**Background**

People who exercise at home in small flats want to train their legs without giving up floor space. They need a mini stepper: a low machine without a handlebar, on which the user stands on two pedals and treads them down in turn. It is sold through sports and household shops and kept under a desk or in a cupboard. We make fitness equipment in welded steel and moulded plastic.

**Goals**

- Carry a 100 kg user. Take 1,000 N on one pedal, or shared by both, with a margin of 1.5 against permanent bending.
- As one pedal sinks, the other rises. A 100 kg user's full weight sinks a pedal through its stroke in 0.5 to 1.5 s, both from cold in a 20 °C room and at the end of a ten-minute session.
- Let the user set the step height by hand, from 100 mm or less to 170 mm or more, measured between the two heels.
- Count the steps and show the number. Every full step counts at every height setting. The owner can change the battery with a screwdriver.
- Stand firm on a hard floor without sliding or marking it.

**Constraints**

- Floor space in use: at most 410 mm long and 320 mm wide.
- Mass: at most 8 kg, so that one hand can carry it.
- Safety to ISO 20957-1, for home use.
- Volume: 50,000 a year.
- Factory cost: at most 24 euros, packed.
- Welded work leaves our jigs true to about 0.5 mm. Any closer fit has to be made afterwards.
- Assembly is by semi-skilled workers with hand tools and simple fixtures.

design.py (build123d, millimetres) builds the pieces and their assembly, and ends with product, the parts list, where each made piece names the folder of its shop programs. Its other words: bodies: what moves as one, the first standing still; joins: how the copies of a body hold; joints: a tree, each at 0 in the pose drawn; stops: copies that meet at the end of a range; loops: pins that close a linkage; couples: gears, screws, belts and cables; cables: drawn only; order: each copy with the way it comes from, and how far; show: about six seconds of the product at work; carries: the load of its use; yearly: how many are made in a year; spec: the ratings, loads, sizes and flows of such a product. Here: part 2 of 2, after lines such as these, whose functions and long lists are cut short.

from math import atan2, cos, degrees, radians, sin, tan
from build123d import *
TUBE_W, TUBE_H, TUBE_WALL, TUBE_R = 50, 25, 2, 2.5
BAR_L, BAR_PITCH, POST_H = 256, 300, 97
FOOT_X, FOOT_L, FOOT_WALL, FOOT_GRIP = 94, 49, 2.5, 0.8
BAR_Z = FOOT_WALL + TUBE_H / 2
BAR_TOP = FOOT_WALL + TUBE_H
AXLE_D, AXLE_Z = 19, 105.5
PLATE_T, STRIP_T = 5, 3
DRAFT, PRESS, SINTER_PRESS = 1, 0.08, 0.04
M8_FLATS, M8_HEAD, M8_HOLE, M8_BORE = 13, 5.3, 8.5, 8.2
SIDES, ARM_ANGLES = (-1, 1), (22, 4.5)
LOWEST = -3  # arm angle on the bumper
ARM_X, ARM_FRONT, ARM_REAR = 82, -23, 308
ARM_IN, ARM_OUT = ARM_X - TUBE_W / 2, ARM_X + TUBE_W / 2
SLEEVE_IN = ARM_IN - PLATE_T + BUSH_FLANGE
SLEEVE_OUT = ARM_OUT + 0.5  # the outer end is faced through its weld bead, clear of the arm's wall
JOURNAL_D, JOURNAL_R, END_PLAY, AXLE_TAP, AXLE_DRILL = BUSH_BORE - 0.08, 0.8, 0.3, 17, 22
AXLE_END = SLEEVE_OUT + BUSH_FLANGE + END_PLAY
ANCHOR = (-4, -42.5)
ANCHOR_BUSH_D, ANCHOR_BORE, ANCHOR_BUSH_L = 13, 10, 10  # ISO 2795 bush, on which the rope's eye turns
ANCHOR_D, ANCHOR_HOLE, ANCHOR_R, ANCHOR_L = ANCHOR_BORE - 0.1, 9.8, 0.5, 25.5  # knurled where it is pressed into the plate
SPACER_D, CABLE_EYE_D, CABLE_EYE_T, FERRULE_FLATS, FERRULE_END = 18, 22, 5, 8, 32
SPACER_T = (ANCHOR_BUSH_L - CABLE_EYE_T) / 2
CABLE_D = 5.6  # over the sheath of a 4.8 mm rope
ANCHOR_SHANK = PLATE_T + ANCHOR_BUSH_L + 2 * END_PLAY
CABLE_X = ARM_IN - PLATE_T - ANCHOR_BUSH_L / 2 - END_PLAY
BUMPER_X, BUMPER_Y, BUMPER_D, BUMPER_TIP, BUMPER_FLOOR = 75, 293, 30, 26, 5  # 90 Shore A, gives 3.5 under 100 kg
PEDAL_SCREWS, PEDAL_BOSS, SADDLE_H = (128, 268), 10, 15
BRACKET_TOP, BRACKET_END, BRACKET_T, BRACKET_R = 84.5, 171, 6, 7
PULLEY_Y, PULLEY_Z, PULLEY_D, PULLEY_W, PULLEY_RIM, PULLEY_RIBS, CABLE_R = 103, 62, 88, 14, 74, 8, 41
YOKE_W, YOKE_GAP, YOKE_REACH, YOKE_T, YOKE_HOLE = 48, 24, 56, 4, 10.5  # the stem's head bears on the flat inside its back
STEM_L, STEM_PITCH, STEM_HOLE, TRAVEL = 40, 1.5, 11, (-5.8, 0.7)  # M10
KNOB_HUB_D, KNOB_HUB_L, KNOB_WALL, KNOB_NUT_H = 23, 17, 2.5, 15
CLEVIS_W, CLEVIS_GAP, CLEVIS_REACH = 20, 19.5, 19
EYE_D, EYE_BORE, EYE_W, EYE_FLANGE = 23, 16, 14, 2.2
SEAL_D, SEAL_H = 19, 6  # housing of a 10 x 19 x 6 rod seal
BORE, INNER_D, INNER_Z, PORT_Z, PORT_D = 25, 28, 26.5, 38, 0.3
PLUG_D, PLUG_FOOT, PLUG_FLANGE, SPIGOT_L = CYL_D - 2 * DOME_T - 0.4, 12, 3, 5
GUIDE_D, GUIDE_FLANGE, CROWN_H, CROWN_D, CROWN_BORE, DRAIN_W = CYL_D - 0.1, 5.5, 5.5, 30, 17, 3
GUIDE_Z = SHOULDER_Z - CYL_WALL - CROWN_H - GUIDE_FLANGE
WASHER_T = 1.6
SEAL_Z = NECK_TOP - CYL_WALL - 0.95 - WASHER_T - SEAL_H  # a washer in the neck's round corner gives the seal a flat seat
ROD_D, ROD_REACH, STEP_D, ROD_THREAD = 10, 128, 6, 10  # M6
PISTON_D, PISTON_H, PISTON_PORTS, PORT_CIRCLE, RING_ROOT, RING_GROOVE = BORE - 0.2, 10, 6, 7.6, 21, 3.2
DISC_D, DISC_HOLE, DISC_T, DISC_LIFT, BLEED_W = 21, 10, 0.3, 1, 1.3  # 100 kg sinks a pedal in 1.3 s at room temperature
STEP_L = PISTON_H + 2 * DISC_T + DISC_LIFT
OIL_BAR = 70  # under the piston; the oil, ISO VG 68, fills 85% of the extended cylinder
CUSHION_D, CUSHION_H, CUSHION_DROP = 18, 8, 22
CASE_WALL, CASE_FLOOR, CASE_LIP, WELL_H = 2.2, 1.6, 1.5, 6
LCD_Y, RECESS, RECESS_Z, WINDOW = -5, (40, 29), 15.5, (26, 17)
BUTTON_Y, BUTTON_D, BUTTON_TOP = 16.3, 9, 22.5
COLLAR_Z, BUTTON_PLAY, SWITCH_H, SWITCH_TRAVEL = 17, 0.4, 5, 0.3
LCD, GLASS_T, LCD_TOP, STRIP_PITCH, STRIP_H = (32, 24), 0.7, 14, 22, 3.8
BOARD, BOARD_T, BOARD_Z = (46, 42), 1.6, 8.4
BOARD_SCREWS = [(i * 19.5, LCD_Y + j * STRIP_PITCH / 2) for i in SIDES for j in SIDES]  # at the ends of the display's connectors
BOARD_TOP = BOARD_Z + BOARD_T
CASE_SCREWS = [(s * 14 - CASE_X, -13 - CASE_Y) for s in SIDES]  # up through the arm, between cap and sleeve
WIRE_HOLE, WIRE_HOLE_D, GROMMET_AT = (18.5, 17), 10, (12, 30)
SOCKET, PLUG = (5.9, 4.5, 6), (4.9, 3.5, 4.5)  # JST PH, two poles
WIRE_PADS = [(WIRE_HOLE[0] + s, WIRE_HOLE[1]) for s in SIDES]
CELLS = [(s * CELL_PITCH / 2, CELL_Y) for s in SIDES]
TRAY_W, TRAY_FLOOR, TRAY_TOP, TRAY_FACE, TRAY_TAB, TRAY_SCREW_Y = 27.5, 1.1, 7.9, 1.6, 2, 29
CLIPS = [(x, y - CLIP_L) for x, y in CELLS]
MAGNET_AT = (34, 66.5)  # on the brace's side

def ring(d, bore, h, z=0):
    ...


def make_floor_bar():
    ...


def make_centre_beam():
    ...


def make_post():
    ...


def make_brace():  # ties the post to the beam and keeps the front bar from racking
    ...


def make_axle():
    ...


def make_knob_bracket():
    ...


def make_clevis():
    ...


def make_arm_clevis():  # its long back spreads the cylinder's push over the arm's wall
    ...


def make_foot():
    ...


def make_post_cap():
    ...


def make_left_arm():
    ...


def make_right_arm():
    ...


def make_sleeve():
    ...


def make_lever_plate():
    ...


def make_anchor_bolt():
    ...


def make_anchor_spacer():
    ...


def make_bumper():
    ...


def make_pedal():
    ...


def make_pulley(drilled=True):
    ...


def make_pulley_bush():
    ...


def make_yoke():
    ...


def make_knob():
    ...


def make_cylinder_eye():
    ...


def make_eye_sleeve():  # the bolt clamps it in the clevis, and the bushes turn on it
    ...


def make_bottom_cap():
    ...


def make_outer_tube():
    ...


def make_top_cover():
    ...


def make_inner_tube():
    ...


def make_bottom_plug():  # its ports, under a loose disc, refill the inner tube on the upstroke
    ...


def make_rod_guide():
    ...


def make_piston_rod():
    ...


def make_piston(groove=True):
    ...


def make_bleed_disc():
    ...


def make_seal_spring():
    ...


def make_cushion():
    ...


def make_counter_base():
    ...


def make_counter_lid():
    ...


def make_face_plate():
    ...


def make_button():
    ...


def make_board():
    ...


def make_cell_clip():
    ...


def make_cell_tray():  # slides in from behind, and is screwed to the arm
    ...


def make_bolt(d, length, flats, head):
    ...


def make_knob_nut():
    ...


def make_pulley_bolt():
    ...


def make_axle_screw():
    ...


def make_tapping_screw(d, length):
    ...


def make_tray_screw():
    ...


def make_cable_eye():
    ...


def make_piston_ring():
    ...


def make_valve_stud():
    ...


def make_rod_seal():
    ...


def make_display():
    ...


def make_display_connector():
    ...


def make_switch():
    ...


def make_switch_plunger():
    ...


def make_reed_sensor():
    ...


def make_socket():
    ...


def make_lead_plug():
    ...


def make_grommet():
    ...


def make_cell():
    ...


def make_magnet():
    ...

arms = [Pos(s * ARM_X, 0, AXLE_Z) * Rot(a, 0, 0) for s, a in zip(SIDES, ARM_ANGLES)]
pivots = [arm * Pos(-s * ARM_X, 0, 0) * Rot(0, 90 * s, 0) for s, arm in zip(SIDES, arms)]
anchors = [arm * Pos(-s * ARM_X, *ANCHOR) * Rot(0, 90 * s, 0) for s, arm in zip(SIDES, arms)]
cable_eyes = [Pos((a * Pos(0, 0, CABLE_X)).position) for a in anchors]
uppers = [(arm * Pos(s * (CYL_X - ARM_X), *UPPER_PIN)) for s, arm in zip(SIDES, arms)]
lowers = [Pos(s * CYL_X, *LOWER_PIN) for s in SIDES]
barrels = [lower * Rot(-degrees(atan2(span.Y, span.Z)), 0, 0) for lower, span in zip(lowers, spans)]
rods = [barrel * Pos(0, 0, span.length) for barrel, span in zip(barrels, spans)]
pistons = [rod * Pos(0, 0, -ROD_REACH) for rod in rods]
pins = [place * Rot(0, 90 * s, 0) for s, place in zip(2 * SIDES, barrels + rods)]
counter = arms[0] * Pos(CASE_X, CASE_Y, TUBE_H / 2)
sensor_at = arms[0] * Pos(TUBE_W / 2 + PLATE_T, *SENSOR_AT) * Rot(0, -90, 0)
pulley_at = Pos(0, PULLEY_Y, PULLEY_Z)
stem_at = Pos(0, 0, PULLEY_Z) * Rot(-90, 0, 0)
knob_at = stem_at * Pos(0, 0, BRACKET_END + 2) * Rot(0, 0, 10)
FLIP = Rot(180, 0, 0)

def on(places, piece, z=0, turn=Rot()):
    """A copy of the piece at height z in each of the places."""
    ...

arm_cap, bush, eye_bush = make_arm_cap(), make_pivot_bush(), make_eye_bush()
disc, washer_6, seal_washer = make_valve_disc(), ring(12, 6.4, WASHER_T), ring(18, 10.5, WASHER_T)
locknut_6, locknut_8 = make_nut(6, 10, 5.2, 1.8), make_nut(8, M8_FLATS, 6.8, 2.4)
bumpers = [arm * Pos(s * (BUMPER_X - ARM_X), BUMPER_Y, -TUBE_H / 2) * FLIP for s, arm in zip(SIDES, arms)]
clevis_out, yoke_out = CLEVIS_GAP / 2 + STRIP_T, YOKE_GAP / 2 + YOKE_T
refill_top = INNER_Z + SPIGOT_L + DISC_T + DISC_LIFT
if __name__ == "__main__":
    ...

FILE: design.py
    assembly = Compound(children=[
        *on([Pos(0, 0), Pos(0, BAR_PITCH)], make_floor_bar(), BAR_Z),  # Floor bar
        Pos(0, BAR_PITCH / 2, BAR_Z) * Rot(0, 0, 90) * make_centre_beam(),  # Centre beam-1
        Pos(0, 0, BAR_TOP) * make_post(),  # Post-1

        Pos(0, (TUBE_W + TUBE_H) / 2, BAR_TOP) * make_brace(),  # Brace-1
        Pos(0, 0, AXLE_Z) * Rot(0, 90, 0) * make_axle(),  # Axle-1
        Pos(0, 0, 0) * make_knob_bracket(),  # Knob bracket-1
        *on([p * Rot(-90, 0, 90) for p in lowers], make_clevis(), -CLEVIS_REACH),  # Clevis
        Pos(-TUBE_W / 2, *MAGNET_AT) * Rot(0, -90, 0) * make_magnet(),  # Magnet-1
        *on([Pos(0, y, BAR_Z) * Rot(0, 90 * s, 90) for y in (0, BAR_PITCH) for s in SIDES], make_foot(), FOOT_X),  # Foot
        Pos(0, 0, BAR_TOP + POST_H) * make_post_cap(),  # Post cap-1

        arms[0] * make_left_arm(),  # Left arm-1
        arms[1] * make_right_arm(),  # Right arm-1
        *on([p * Rot(180, 0, 90) for p in uppers], make_arm_clevis(), -CLEVIS_REACH),  # Arm clevis
        *on(pivots, make_sleeve(), SLEEVE_IN),  # Sleeve
        *on([arm * Pos(-s * (TUBE_W + PLATE_T) / 2, 0) * Plane.YZ.location for s, arm in zip(SIDES, arms)], make_lever_plate()),  # Lever plate
        *on(pivots, bush, SLEEVE_OUT) + on(pivots, bush, SLEEVE_IN, FLIP),  # Pivot bush
        *on(pivots, ring(20, 8.4, WASHER_T), AXLE_END),  # Axle washer
        *on(pivots, ring(16, 8.4, 0.5), AXLE_END + WASHER_T),  # Spring washer
        *on(pivots, make_axle_screw(), AXLE_END + WASHER_T + 0.5),  # Axle screw
        *on([arm * Pos(0, y) * Rot(a, 0, 0) for y, a in ((ARM_FRONT, 90), (ARM_REAR, -90)) for arm in arms], arm_cap),  # Arm cap
        *on(arms, make_pedal(), TUBE_H / 2),  # Pedal
        *on([arm * Pos(0, y) for y in PEDAL_SCREWS for arm in arms], make_tapping_screw(4.8, 19), -TUBE_H / 2, FLIP),  # Pedal screw
        *on(bumpers, make_bumper()),  # Bumper
        *on(bumpers, make_tapping_screw(4.8, 13), BUMPER_FLOOR),  # Bumper screw

        *on(anchors, make_anchor_bolt(), ARM_IN),  # Anchor bolt
        *on([a * Pos(0, 0, -s * (SPACER_T + CABLE_EYE_T) / 2) for s in SIDES for a in anchors], make_anchor_spacer(), CABLE_X),  # Anchor spacer
        *on(cable_eyes, make_cable_eye()),  # Cable eye
        *on(anchors, ring(ANCHOR_BUSH_D + SINTER_PRESS, ANCHOR_BORE, ANCHOR_BUSH_L), CABLE_X - ANCHOR_BUSH_L / 2),  # Anchor bush
        *on(anchors, ring(SPACER_D, 6.4, WASHER_T), ARM_IN - ANCHOR_SHANK, FLIP),  # Anchor washer
        *on(anchors, locknut_6, ARM_IN - ANCHOR_SHANK - WASHER_T, FLIP),  # Anchor nut
        pulley_at * Rot(0, 0, -9) * make_pulley(),  # Pulley-1
        pulley_at * make_pulley_bush(),  # Pulley bush-1
        pulley_at * Pos(0, YOKE_REACH) * Rot(90, 0, 0) * make_yoke(),  # Yoke-1
        pulley_at * Pos(0, 0, yoke_out) * make_pulley_bolt(),  # Pulley bolt-1
        pulley_at * Pos(0, 0, -yoke_out) * FLIP * locknut_8,  # Pulley nut-1
        stem_at * Pos(0, 0, PULLEY_Y + YOKE_REACH - YOKE_T) * FLIP * make_bolt(10, STEM_L, 16, 6.4),  # Stem-1
        stem_at * Pos(0, 0, BRACKET_END) * ring(20, 10.5, 2),  # Knob washer-1
        knob_at * make_knob_nut(),  # Knob nut-1
        knob_at * make_knob(),  # Knob-1

        *on(pins, make_cylinder_eye()),  # Cylinder eye
        *on(pins, eye_bush, EYE_W / 2) + on(pins, eye_bush, -EYE_W / 2, FLIP),  # Eye bush
        *on(pins, make_eye_sleeve()),  # Eye sleeve
        *on(pins, make_bolt(8, 35, M8_FLATS, M8_HEAD), clevis_out),  # Cylinder bolt
        *on(pins, locknut_8, -clevis_out, FLIP),  # Cylinder nut
        *on(barrels, make_bottom_cap()),  # Bottom cap
        *on(barrels, make_outer_tube()),  # Outer tube
        *on(barrels, make_top_cover()),  # Top cover
        *on(barrels, make_inner_tube()),  # Inner tube
        *on(barrels, make_bottom_plug(), INNER_Z),  # Bottom plug
        *on(barrels, make_rod_guide(), GUIDE_Z),  # Rod guide
        *on(barrels, make_seal_spring(), GUIDE_Z + GUIDE_FLANGE),  # Seal spring
        *on(barrels, seal_washer, SEAL_Z - WASHER_T) + on(barrels, seal_washer, SEAL_Z + SEAL_H),  # Seal washer
        *on(barrels, make_rod_seal(), SEAL_Z),  # Rod seal
        *on(rods, make_cushion(), -CUSHION_DROP),  # Cushion
        *on(pistons, make_piston_rod()),  # Piston rod
        *on(pistons, make_piston(), -PISTON_H),  # Piston
        *on(pistons, make_piston_ring(), -PISTON_H / 2),  # Piston ring
        *on(pistons, make_bleed_disc(), -PISTON_H - DISC_T),  # Bleed disc
        *on(pistons, disc, -PISTON_H - 2 * DISC_T) + on(barrels, disc, INNER_Z + SPIGOT_L),  # Valve disc
        *on(barrels, washer_6, refill_top),  # Plug washer
        *on(barrels, make_valve_stud(), refill_top + WASHER_T),  # Valve stud
        *on(pistons, washer_6, -STEP_L, FLIP),  # Piston washer
        *on(pistons, locknut_6, -STEP_L - WASHER_T, FLIP),  # Piston nut

        counter * make_counter_base(),  # Counter base-1
        counter * make_counter_lid(),  # Counter lid-1
        counter * Pos(0, LCD_Y, RECESS_Z) * make_face_plate(),  # Face plate-1
        counter * Pos(0, BUTTON_Y) * make_button(),  # Button-1
        counter * Pos(0, LCD_Y, LCD_TOP) * make_display(),  # Display-1
        *on([counter * Pos(0, LCD_Y + s * STRIP_PITCH / 2) for s in SIDES], make_display_connector(), BOARD_TOP),  # Display connector
        counter * Pos(0, 0, BOARD_Z) * make_board(),  # Board-1
        counter * Pos(0, BUTTON_Y, BOARD_TOP) * make_switch(),  # Switch-1
        counter * Pos(0, BUTTON_Y, BOARD_TOP) * make_switch_plunger(),  # Switch plunger-1
        *on([counter * Pos(*p) for p in CLIPS], make_cell_clip(), BOARD_Z),  # Cell clip
        *on([counter * Pos(*p) for p in CELLS], make_cell(), BOARD_Z, FLIP),  # Cell
        counter * make_cell_tray(),  # Cell tray-1
        counter * Pos(0, TRAY_SCREW_Y, TRAY_TAB) * make_tray_screw(),  # Tray screw-1
        *on([counter * Pos(*p) for p in BOARD_SCREWS], make_tapping_screw(2, 8), WELL_H, FLIP),  # Board screw
        *on([counter * Pos(*p) for p in CASE_SCREWS], make_tapping_screw(2.9, 32), -TUBE_H, FLIP),  # Counter screw
        counter * Pos(*WIRE_HOLE, BOARD_Z - SOCKET[2]) * make_socket(),  # Socket-1
        counter * Pos(*WIRE_HOLE, BOARD_Z - SOCKET[2]) * make_lead_plug(),  # Lead plug-1
        arms[0] * Pos(*GROMMET_AT, -TUBE_H / 2) * make_grommet(),  # Grommet-1
        sensor_at * make_reed_sensor(),  # Reed sensor-1
    ])


# The product: pieces, bodies, joints and order of assembly

def made(folder, material, finish, **more):
    return {"folder": folder, "material": material, "finish": finish, **more}


def thread(male, d, pitch, start, end):
    return {"male": male, "d": d, "pitch": pitch, "from": [0, 0, start], "to": [0, 0, end]}

def spot(place, x=0, y=0, z=0):
    """A point of a place, in the product's frame."""
    return list((place * Pos(x, y, z)).position)


def way(place, x=0, y=0, z=0):
    """A direction of a place, in the product's frame."""
    return list((place * Pos(x, y, z)).position - place.position)


def named(k, *names):
    return [f"{name}-{k}" for name in names]


def put(copies, direction, travel=60):
    return {"put": [copies] if isinstance(copies, str) else copies, "from": direction, "travel": travel}


SILVER, BLACK_PAINT, BLACK = "#c6c2c4 paint", "#1e1c1c paint", "#2b2727 plastic"
S235, S355 = "mild steel S235", "structural steel S355"
PIECES = {
    "Floor bar": made("floor_bar", S355, SILVER),
    "Centre beam": made("centre_beam", S355, SILVER),
    "Post": made("post", S355, SILVER),
    "Brace": made("brace", S355, SILVER),
    "Axle": made("axle", S355, SILVER, threads=[thread(False, 8, 1.25, s * AXLE_END, s * (AXLE_END - AXLE_TAP)) for s in SIDES]),
    "Knob bracket": made("knob_bracket", S355, SILVER),
    "Clevis": made("clevis", S235, SILVER),
    "Foot": made("foot", "TPE", BLACK),
    "Post cap": made("post_cap", "PP", BLACK),
    "Left arm": made("left_arm", S355, SILVER),
    "Right arm": made("right_arm", S355, SILVER),
    "Arm clevis": made("arm_clevis", S235, SILVER),
    "Sleeve": made("sleeve", S235, SILVER),
    "Lever plate": made("lever_plate", S355, SILVER),
    "Pivot bush": made("pivot_bush", "sintered bronze", "bronze"),

    "Arm cap": made("arm_cap", "PP", BLACK),
    "Pedal": made("pedal", "PP", BLACK),
    "Bumper": made("bumper", "rubber NR", "black rubber"),
    "Anchor bolt": made("anchor_bolt", "cold-heading steel C10C", SILVER, threads=[thread(True, 6, 1, -ANCHOR_SHANK - 1.5, -ANCHOR_L)]),
    "Anchor spacer": made("anchor_spacer", "PA6", BLACK),
    "Pulley": made("pulley", "PA6-GF30", BLACK),
    "Pulley bush": made("pulley_bush", S235, "zinc steel"),
    "Yoke": made("yoke", S355, "zinc steel"),
    "Knob": made("knob", "PP", BLACK),
    "Cylinder eye": made("cylinder_eye", S235, BLACK_PAINT),
    "Eye bush": made("eye_bush", "PA6", BLACK),
    "Eye sleeve": made("eye_sleeve", S235, "zinc steel"),
    "Bottom cap": made("bottom_cap", "steel DC01", BLACK_PAINT),
    "Outer tube": made("outer_tube", S235, BLACK_PAINT),
    "Top cover": made("top_cover", "steel DC01", BLACK_PAINT),
    "Inner tube": made("inner_tube", S355, "steel"),
    "Bottom plug": made("bottom_plug", "sintered steel", "steel"),
    "Rod guide": made("rod_guide", "sintered steel", "steel"),
    "Seal spring": made("seal_spring", "spring steel", "steel"),
    "Cushion": made("cushion", "rubber NBR", "black rubber"),
    "Piston rod": made("piston_rod", "steel C45", "chrome", threads=[thread(True, 6, 1, -STEP_L - 1.5, -STEP_L - ROD_THREAD)]),
    "Piston": made("piston", "sintered steel", "steel"),
    "Bleed disc": made("bleed_disc", "spring steel", "steel"),
    "Valve disc": made("valve_disc", "spring steel", "steel"),
    "Counter base": made("counter_base", "ABS", BLACK),
    "Counter lid": made("counter_lid", "ABS", BLACK),
    "Cell tray": made("cell_tray", "ABS", BLACK),
    "Face plate": made("face_plate", "PC", "#c9c7ca plastic"),
    "Button": made("button", "ABS", "#a3262a plastic"),
    "Board": made("board", "FR4", "green plastic"),
    "Cell clip": made("cell_clip", "phosphor bronze", "nickel", flexible=True),
    "Axle washer": {"bought": "flat washer 8.4 x 20 x 1.6", "material": "steel", "finish": "zinc steel"},
    "Spring washer": {"bought": "DIN137 M8"},
    "Axle screw": {"bought": "ISO7380 M8x16", "finish": "zinc steel"},  # with a thread-locking patch
    "Pedal screw": {"bought": "TAPPING 4.8x19"},
    "Bumper screw": {"bought": "TAPPING 4.8x13"},
    "Anchor bush": {"bought": "oil-filled sintered bronze bush ISO 2795, 10 x 13 x 10", "material": "sintered bronze", "finish": "bronze"},
    "Anchor washer": {"bought": "large washer ISO 7093 M6", "material": "steel", "finish": "blackened steel"},
    "Anchor nut": {"bought": "ISO7040 M6"},
    "Cable eye": {"bought": "swaged eye terminal, 13 mm hole, for 4.8 mm wire rope, holds 17 kN", "material": "steel", "finish": "zinc steel"},
    "Pulley bolt": {"bought": "ISO4762 M8x50", "finish": "zinc steel"},
    "Pulley nut": {"bought": "ISO7040 M8"},
    "Stem": {"bought": "ISO4017 M10x40"},  # bought bare, and plated with the yoke
    "Knob washer": {"bought": "ISO7089 M10"},
    "Knob nut": {"bought": "hexagon moulding insert M10 x 15 with ring groove", "material": "steel", "finish": "zinc steel", "threads": [thread(False, 10, STEM_PITCH, 0, KNOB_NUT_H)]},
    "Cylinder bolt": {"bought": "ISO4017 M8x35"},
    "Cylinder nut": {"bought": "ISO7040 M8"},
    "Valve stud": {"bought": "grooved stud ISO 8746 6x20", "material": "steel", "finish": "steel"},
    "Plug washer": {"bought": "ISO7089 M6"},
    "Seal washer": {"bought": "washer ISO 7092 M10", "material": "steel", "finish": "steel"},
    "Rod seal": {"bought": "rod seal 10 x 19 x 6 NBR", "material": "rubber NBR", "finish": "black rubber"},
    "Piston ring": {"bought": "ORING 21x2.5", "material": "rubber NBR"},
    "Piston washer": {"bought": "ISO7089 M6"},
    "Piston nut": {"bought": "ISO7040 M6"},
    "Display": {"bought": "LCD glass 32 x 24, 4 x 14 segments", "material": "glass", "finish": "#848c84 plastic"},
    "Display connector": {"bought": "elastomer connector strip 32 x 2 x 3.8", "material": "silicone", "finish": "grey rubber"},
    "Switch": {"bought": "tact switch 6 x 6 x 5, 12 V 50 mA", "material": "PA6", "finish": BLACK},
    "Switch plunger": {"bought": "tact switch 6 x 6 x 5, 12 V 50 mA", "material": "PA6", "finish": BLACK},
    "Cell": {"bought": "button cell LR44 1.5 V", "material": "steel", "finish": "nickel", "grams": 2},
    "Board screw": {"bought": "TAPPING 2x8"},
    "Counter screw": {"bought": "TAPPING 2.9x32"},
    "Tray screw": {"bought": "ISO7045 M3x6"},
    "Socket": {"bought": "header JST B2B-PH-K, 2 A", "material": "PA6", "finish": "white plastic"},
    "Lead plug": {"bought": "crimp plug JST PHR-2, 2 A", "material": "PA6", "finish": "white plastic"},
    "Grommet": {"bought": "grommet for a 10 mm hole in 2 mm sheet", "material": "rubber", "finish": "black rubber"},
    "Reed sensor": {"bought": "wired reed sensor, 8 mm snap-in barrel, pulls in at 2 mT, 10 W", "material": "ABS", "finish": BLACK},
    "Magnet": {"bought": "MAGNET 8x3"},
}
COUNTER = named(1, "Counter base", "Counter lid", "Face plate", "Display", "Board", "Switch", "Socket", "Lead plug", "Grommet",
                "Reed sensor", "Cell tray", "Tray screw", "Cell clip", "Cell") + named(2, "Cell clip", "Cell")
BOARD_FIXING = [f"Board screw-{k}" for k in (1, 2, 3, 4)]
CONNECTORS, CASE_FIXING = ["Display connector-1", "Display connector-2"], ["Counter screw-1", "Counter screw-2"]
SWING = sum(ARM_ANGLES) - 2 * LOWEST
KNOB_RANGE = sorted(-360 * t / STEM_PITCH for t in TRAVEL)

bodies = {"frame": ["Floor bar-1"],
          "yoke": named(1, "Yoke", "Stem", "Pulley bush", "Pulley bolt", "Pulley nut"),
          "pulley": ["Pulley-1"], "knob": ["Knob-1", "Knob nut-1"],
          "button": ["Button-1", "Switch plunger-1"]}  # the button lies on the plunger and has free lift under the lid
# Frame and arms are MIG welded, the stem's head is tacked in the yoke against turning, and the cylinders' eyes are projection welded.
# Their shells are laser welded: the cover last, pressed home on the guide, with a chill on its neck. Beads are not drawn
joins = [[a, b, "weld"] for a, b in (
    ("Centre beam-1", "Floor bar-1"), ("Centre beam-1", "Floor bar-2"), ("Post-1", "Floor bar-1"), ("Axle-1", "Post-1"),
    ("Brace-1", "Post-1"), ("Brace-1", "Centre beam-1"), ("Knob bracket-1", "Brace-1"),
    ("Knob bracket-1", "Post-1"), ("Knob bracket-1", "Centre beam-1"), ("Stem-1", "Yoke-1"))]
joins += [["Axle-1", "Post-1", "press"], ["Post cap-1", "Post-1", "press"], ["Magnet-1", "Brace-1", "glue"], ["Knob-1", "Knob nut-1", "overmould"],
          ["Reed sensor-1", "Lever plate-1", "snap"], ["Grommet-1", "Left arm-1", "snap"], ["Lead plug-1", "Socket-1", "press"],
          ["Face plate-1", "Counter lid-1", "glue"], *[[c, "Board-1", "solder"] for c in ("Switch-1", "Socket-1", "Cell clip-1", "Cell clip-2")]]
joints, stops, loops = [], [], []
order = [{"put": ["Floor bar-1"]}, put("Centre beam-1", [0, 1, 0]), put("Floor bar-2", [0, 1, 0]), put("Post-1", [0, 0, 1]),
         put("Brace-1", [0, 0, 1], 110), put("Axle-1", [1, 0, 0], 260), put("Knob bracket-1", [0, 0, 1], 110),
         put(["Clevis-1", "Clevis-2"], [0, 0, 1], 130),
         put(["Foot-1", "Foot-3"], [-1, 0, 0]), put(["Foot-2", "Foot-4"], [1, 0, 0]), put("Post cap-1", [0, 0, 1]), put("Magnet-1", [-1, 0, 0], 130),
         {"group": "yoke", "steps": [{"put": ["Yoke-1"]}, put("Stem-1", [0, -1, 0], 110)]}, {"put": ["@yoke"], "path": [[0, -32, 0], [200, 0, 0]]},
         {"group": "pulley", "steps": [{"put": ["Pulley-1"]}, put("Pulley bush-1", [0, 0, 1])]},  # greased
         put("@pulley", [1, 0, 0], 200),  # with the rope in its groove and both eyes swaged on
         put("Pulley nut-1", [1, 0, 0], 200), put("Pulley bolt-1", [0, 0, 1], 110),
         put("Knob washer-1", [0, 1, 0], 170),
         {"group": "knob", "steps": [{"put": ["Knob nut-1"]}, put("Knob-1", [0, 1, 0])]}, put("@knob", [0, 1, 0], 170)]
up, down = way(counter, z=1), way(counter, z=-1)
counter_steps = [
    put("Reed sensor-1", [1, 0, 0]), put("Grommet-1", down),
    {"group": "board", "steps": [{"put": ["Board-1"]}, put(["Switch-1", "Switch plunger-1"], up), put(["Socket-1", "Cell clip-1", "Cell clip-2"], down)]},
    {"group": "counter", "steps": [{"put": ["Counter lid-1"]}, put("Face plate-1", up), put(["Button-1", "Display-1"], down), put(CONNECTORS, down),
                                   put("@board", down), put("Counter base-1", down), put([*BOARD_FIXING, "Lead plug-1"], down)]},
    put("@counter", up), put(CASE_FIXING, down, 90),
    {"group": "tray", "steps": [{"put": ["Cell tray-1"]}, put(["Cell-1", "Cell-2"], up)]},
    {"put": ["@tray"], "path": [way(counter, y=22), way(counter, z=60)]}, put("Tray screw-1", up)]

for i, (side, s) in enumerate(zip(("left", "right"), SIDES)):
    k, n, tube = i + 1, i + 3, f"{side.title()} arm-1"  # k and n: this side's first and second copy
    arm, barrel, rod, valve, refill, eye = (f"{side} {name}" for name in ("arm", "barrel", "rod", "valve", "refill", "cable eye"))
    outward, inward, up, down = [s, 0, 0], [-s, 0, 0], way(arms[i], z=1), way(arms[i], z=-1)
    top, bottom = way(barrels[i], z=1), way(barrels[i], z=-1)
    bodies[arm] = [tube, *named(k, "Sleeve", "Lever plate", "Pivot bush", "Arm cap", "Pedal", "Pedal screw", "Bumper", "Bumper screw",
                                "Arm clevis", "Anchor bolt", "Anchor washer", "Anchor nut"),
                   *named(n, "Pivot bush", "Arm cap", "Pedal screw", "Eye sleeve", "Cylinder bolt", "Cylinder nut")]
    bodies[barrel] = named(k, "Outer tube", "Cylinder eye", "Eye bush", "Bottom cap", "Top cover", "Inner tube", "Bottom plug",
                           "Rod guide", "Seal spring", "Seal washer", "Rod seal", "Plug washer", "Valve stud") + [f"Eye bush-{k + 4}", f"Seal washer-{n}"]
    bodies[rod] = [*named(k, "Piston rod", "Cushion", "Piston", "Piston ring", "Piston washer", "Piston nut"),
                   *named(n, "Cylinder eye", "Eye bush"), f"Eye bush-{n + 4}"]
    bodies[valve], bodies[refill] = named(k, "Bleed disc", "Valve disc"), named(n, "Valve disc")
    bodies[eye] = named(k, "Anchor bush", "Cable eye", "Anchor spacer") + named(n, "Anchor spacer")
    joins += [[a, b, "weld"] for a, b in (
        (f"Clevis-{k}", "Floor bar-1"), (f"Arm clevis-{k}", tube), (f"Sleeve-{k}", tube), (f"Lever plate-{k}", tube),
        named(k, "Anchor bolt", "Lever plate"), named(k, "Cylinder eye", "Bottom cap"),
        named(k, "Bottom cap", "Outer tube"), named(k, "Top cover", "Outer tube"), (f"Cylinder eye-{n}", f"Piston rod-{k}"))]
    joins += [[a, b, "press"] for j in (k, n) for a, b in (
        (f"Foot-{j}", f"Floor bar-{(j + 1) // 2}"), (f"Arm cap-{j}", tube), (f"Pivot bush-{j}", f"Sleeve-{k}"),
        named(j, "Eye bush", "Cylinder eye"), (f"Eye bush-{j + 4}", f"Cylinder eye-{j}"), (f"Anchor spacer-{j}", f"Anchor bush-{k}"))]
    joins += [[*named(k, a, b), "press"] for a, b in (
        ("Bottom plug", "Inner tube"), ("Valve stud", "Bottom plug"), ("Rod guide", "Inner tube"), ("Sleeve", "Lever plate"),
        ("Rod seal", "Top cover"), ("Cushion", "Piston rod"), ("Anchor bush", "Cable eye"), ("Anchor bolt", "Lever plate"))]
    low = LOWEST - ARM_ANGLES[i]  # the user's weight moves an arm; its rise ends when the other lands on its bumper
    joints += [
        {"name": f"{side} step", "type": "hinge", "on": "frame", "moves": arm, "at": spot(arms[i]), "axis": [1, 0, 0], "range": [low, low + SWING], "holds_by": "load"},
        {"name": f"{side} swing", "type": "hinge", "on": "frame", "moves": barrel, "at": spot(barrels[i]), "axis": [1, 0, 0]},
        {"name": f"{side} stroke", "type": "slide", "on": barrel, "moves": rod, "at": spot(barrels[i], z=GUIDE_Z), "axis": top},
        {"name": valve, "type": "slide", "on": rod, "moves": valve, "at": spot(pistons[i], z=-PISTON_H), "axis": bottom, "range": [0, DISC_LIFT], "holds_by": "load"},
        {"name": refill, "type": "slide", "on": barrel, "moves": refill, "at": spot(barrels[i], z=INNER_Z + SPIGOT_L), "axis": top, "range": [0, DISC_LIFT], "holds_by": "load"},
        {"name": f"{side} swivel", "type": "hinge", "on": arm, "moves": eye, "at": spot(cable_eyes[i]), "axis": [1, 0, 0]}]
    stops += [{"joint": f"{side} step", "at": low, "between": [f"Bumper-{k}", "Floor bar-2"]},
              {"joint": valve, "at": 0, "between": named(k, "Bleed disc", "Piston")},
              {"joint": valve, "at": DISC_LIFT, "between": named(k, "Valve disc", "Piston washer")},
              {"joint": refill, "at": 0, "between": [f"Valve disc-{n}", f"Bottom plug-{k}"]},
              {"joint": refill, "at": DISC_LIFT, "between": [f"Valve disc-{n}", f"Plug washer-{k}"]}]
    loops += [{"between": [rod, arm], "at": spot(rods[i]), "axis": [1, 0, 0]}]
    order += [
        {"group": arm, "steps": [
            {"put": [tube]}, put(f"Sleeve-{k}", outward), put(f"Lever plate-{k}", inward), put(f"Anchor bolt-{k}", outward, 90),
            put(f"Arm clevis-{k}", down), put(f"Pivot bush-{k}", outward), put(f"Pivot bush-{n}", inward),
            put(f"Arm cap-{k}", way(arms[i], y=-1)), put(f"Arm cap-{n}", way(arms[i], y=1)), put(f"Pedal-{k}", up),
            put([f"Pedal screw-{k}", f"Pedal screw-{n}", f"Bumper-{k}"], down), put(f"Bumper screw-{k}", down, 80),
            *(counter_steps if side == "left" else []),
            {"group": eye, "steps": [{"put": [f"Cable eye-{k}"]}, put(f"Anchor bush-{k}", inward),
                                     put(f"Anchor spacer-{k}", outward), put(f"Anchor spacer-{n}", inward)]},
            *[put(c, inward) for c in (f"@{eye}", *named(k, "Anchor washer", "Anchor nut"))]]},  # the arm is already half on its journal
        put(f"@{arm}", outward, 130),  # onto the greased journal
        *[put(c, outward) for c in named(k, "Axle washer", "Spring washer", "Axle screw")],
        {"group": rod, "steps": [
            {"put": [f"Piston rod-{k}"]}, put(f"Cylinder eye-{n}", top),
            *[put(c, bottom, 160) for c in (*named(k, "Cushion", "Top cover"), f"Seal washer-{n}")],
            *[put(c, bottom, 160) for c in named(k, "Rod seal", "Seal washer", "Seal spring", "Rod guide", "Piston",
                                                 "Piston ring", "Bleed disc", "Valve disc", "Piston washer", "Piston nut")]]},
        {"group": refill, "steps": [
            {"put": [f"Bottom plug-{k}"]}, *[put(c, top) for c in (f"Valve disc-{n}", *named(k, "Plug washer", "Valve stud", "Inner tube"))]]},
        {"group": barrel, "steps": [
            {"put": [f"Bottom cap-{k}"]}, put(f"Cylinder eye-{k}", bottom),
            *[put(c, top, 160) for c in (f"Outer tube-{k}", f"@{refill}", f"@{rod}")],  # the oil goes in ahead of the rod
            put([f"Eye bush-{k}", f"Eye bush-{n}"], outward), put([f"Eye bush-{k + 4}", f"Eye bush-{n + 4}"], inward),
            put([f"Eye sleeve-{k}", f"Eye sleeve-{n}"], outward)]},
        {"put": [f"@{barrel}"], "path": [[0, 10, 0], [0, 0, -190]]},
        put([f"Cylinder bolt-{k}", f"Cylinder bolt-{n}"], outward, 100),
        {"put": [f"Cylinder nut-{k}"], "path": [[-11 * s, 0, 0], [0, 0, -40]]},
        {"put": [f"Cylinder nut-{n}"], "path": [[-40 * s, 0, 0], [0, 0, 180]]}]

bodies["left arm"] += [*COUNTER, *BOARD_FIXING, *CONNECTORS, *CASE_FIXING]
joints += [
    {"name": "height", "type": "slide", "on": "frame", "moves": "yoke", "at": spot(stem_at, z=BRACKET_END), "axis": [0, 1, 0], "range": TRAVEL},
    {"name": "knob", "type": "hinge", "on": "frame", "moves": "knob", "at": spot(knob_at), "axis": [0, 1, 0], "range": KNOB_RANGE},
    {"name": "pulley", "type": "hinge", "on": "yoke", "moves": "pulley", "at": spot(pulley_at), "axis": [0, 0, 1]},
    {"name": "button", "type": "slide", "on": "left arm", "moves": "button", "at": spot(counter, 0, BUTTON_Y, COLLAR_Z), "axis": down, "range": [0, SWITCH_TRAVEL]}]
stops += [{"joint": "height", "at": t, "between": ["Pulley bolt-1", "Knob bracket-1"]} for t in TRAVEL]
stops += [{"joint": "button", "at": SWITCH_TRAVEL, "between": ["Switch plunger-1", "Switch-1"]}]

# The sensor's two leads run up through the arm to their plug.
wrap = [pulley_at * Rot(0, 0, a) for a in range(0, 181, 30)]
rope = [["right arm", spot(cable_eyes[1], y=ANCHOR_BUSH_D / 2 + 1), [0, 1, 0]], ["right cable eye", spot(cable_eyes[1], y=FERRULE_END), [0, 1, 0]],
        *[["pulley" if k == 3 else "yoke", spot(p, CABLE_R), way(p, y=1)] for k, p in enumerate(wrap)],
        ["left cable eye", spot(cable_eyes[0], y=FERRULE_END), [0, -1, 0]], ["left arm", spot(cable_eyes[0], y=ANCHOR_BUSH_D / 2 + 1), [0, -1, 0]]]
leads = [[["left arm", spot(sensor_at, y=s, z=-4), [-1, 0, 0]], ["left arm", spot(sensor_at, y=s, z=PLATE_T + 3), [-1, 0, 0]],
          *[["left arm", spot(arms[0], GROMMET_AT[0] + s, GROMMET_AT[1], z - TUBE_H / 2), way(counter, z=1)] for z in (-5, 4)],
          *[["left arm", spot(counter, *pad, z), way(counter, z=1)] for z in (-2.5, BOARD_Z - SOCKET[2] - 2)]] for s, pad in zip(SIDES, WIRE_PADS)]
step_low = LOWEST - ARM_ANGLES[1]
over_piston, under_piston = spot(pistons[1], PORT_CIRCLE, 0, 8), spot(pistons[1], z=-STEP_L - ROD_THREAD - 4)

product = {
    "name": "Mini stepper", "yearly": 50000, "pieces": PIECES, "bodies": bodies, "joins": joins, "joints": joints,
    "stops": stops, "loops": loops, "order": order,
    # The couples and the arms' range hold for the knob as drawn. Through the rope, the knob's travel also moves
    # the top of the step from 13.7 to 32 degrees (heels 90 to 180 apart), which the couples leave out
    "couples": [
        {"follows": "left step", "drive": "right step", "ratio": -1, "cable": True},
        {"follows": "pulley", "drive": "right step", "ratio": -ANCHOR[1] / CABLE_R, "cable": True},
        {"follows": "left swivel", "drive": "right step", "ratio": 1, "cable": True},
        {"follows": "right swivel", "drive": "right step", "ratio": -1, "cable": True},
        {"follows": "height", "drive": "knob", "ratio": -STEM_PITCH / 360, "between": ["Stem-1", "Knob nut-1"]}],
    "cables": [{"d": CABLE_D, "finish": "black plastic", "through": rope},
               *[{"d": 1, "finish": "black plastic", "through": lead} for lead in leads]],
    "show": [{"move": {"button": SWITCH_TRAVEL}, "seconds": 0.2}, {"move": {"button": 0}, "seconds": 0.2},
             *[{"move": {"right step": a}, "seconds": 0.9} for a in (step_low, step_low + SWING, step_low, step_low + SWING, 0)],
             {"move": {"knob": 90}, "seconds": 0.6}, {"move": {"knob": 0}, "seconds": 0.6}],
    "carries": [{"on": ["Pedal-1", "Pedal-2"], "newtons": 1000}],
    "spec": {
        "size": [290, None, 250], "grams": 7000, "volts": 3,
        "work": [{"drive": "right step", "by": "foot", "out": "left step", "travel": 30},
                 {"drive": "knob", "by": "hand", "out": "height", "travel": 6.5, "newtons": 200}],
        "loads": [{"on": "Pedal-2", "newtons": 1000}, {"in": "Inner tube-2", "bar": OIL_BAR}],
        "flows": [{"of": "oil", "bar": OIL_BAR, "in": under_piston, "out": over_piston, "open": {"right valve": 0}},  # down, through the bleed notch
                  {"of": "oil", "bar": 2, "in": over_piston, "out": under_piston, "open": {"right valve": DISC_LIFT}}]},  # up, past the lifted discs
}
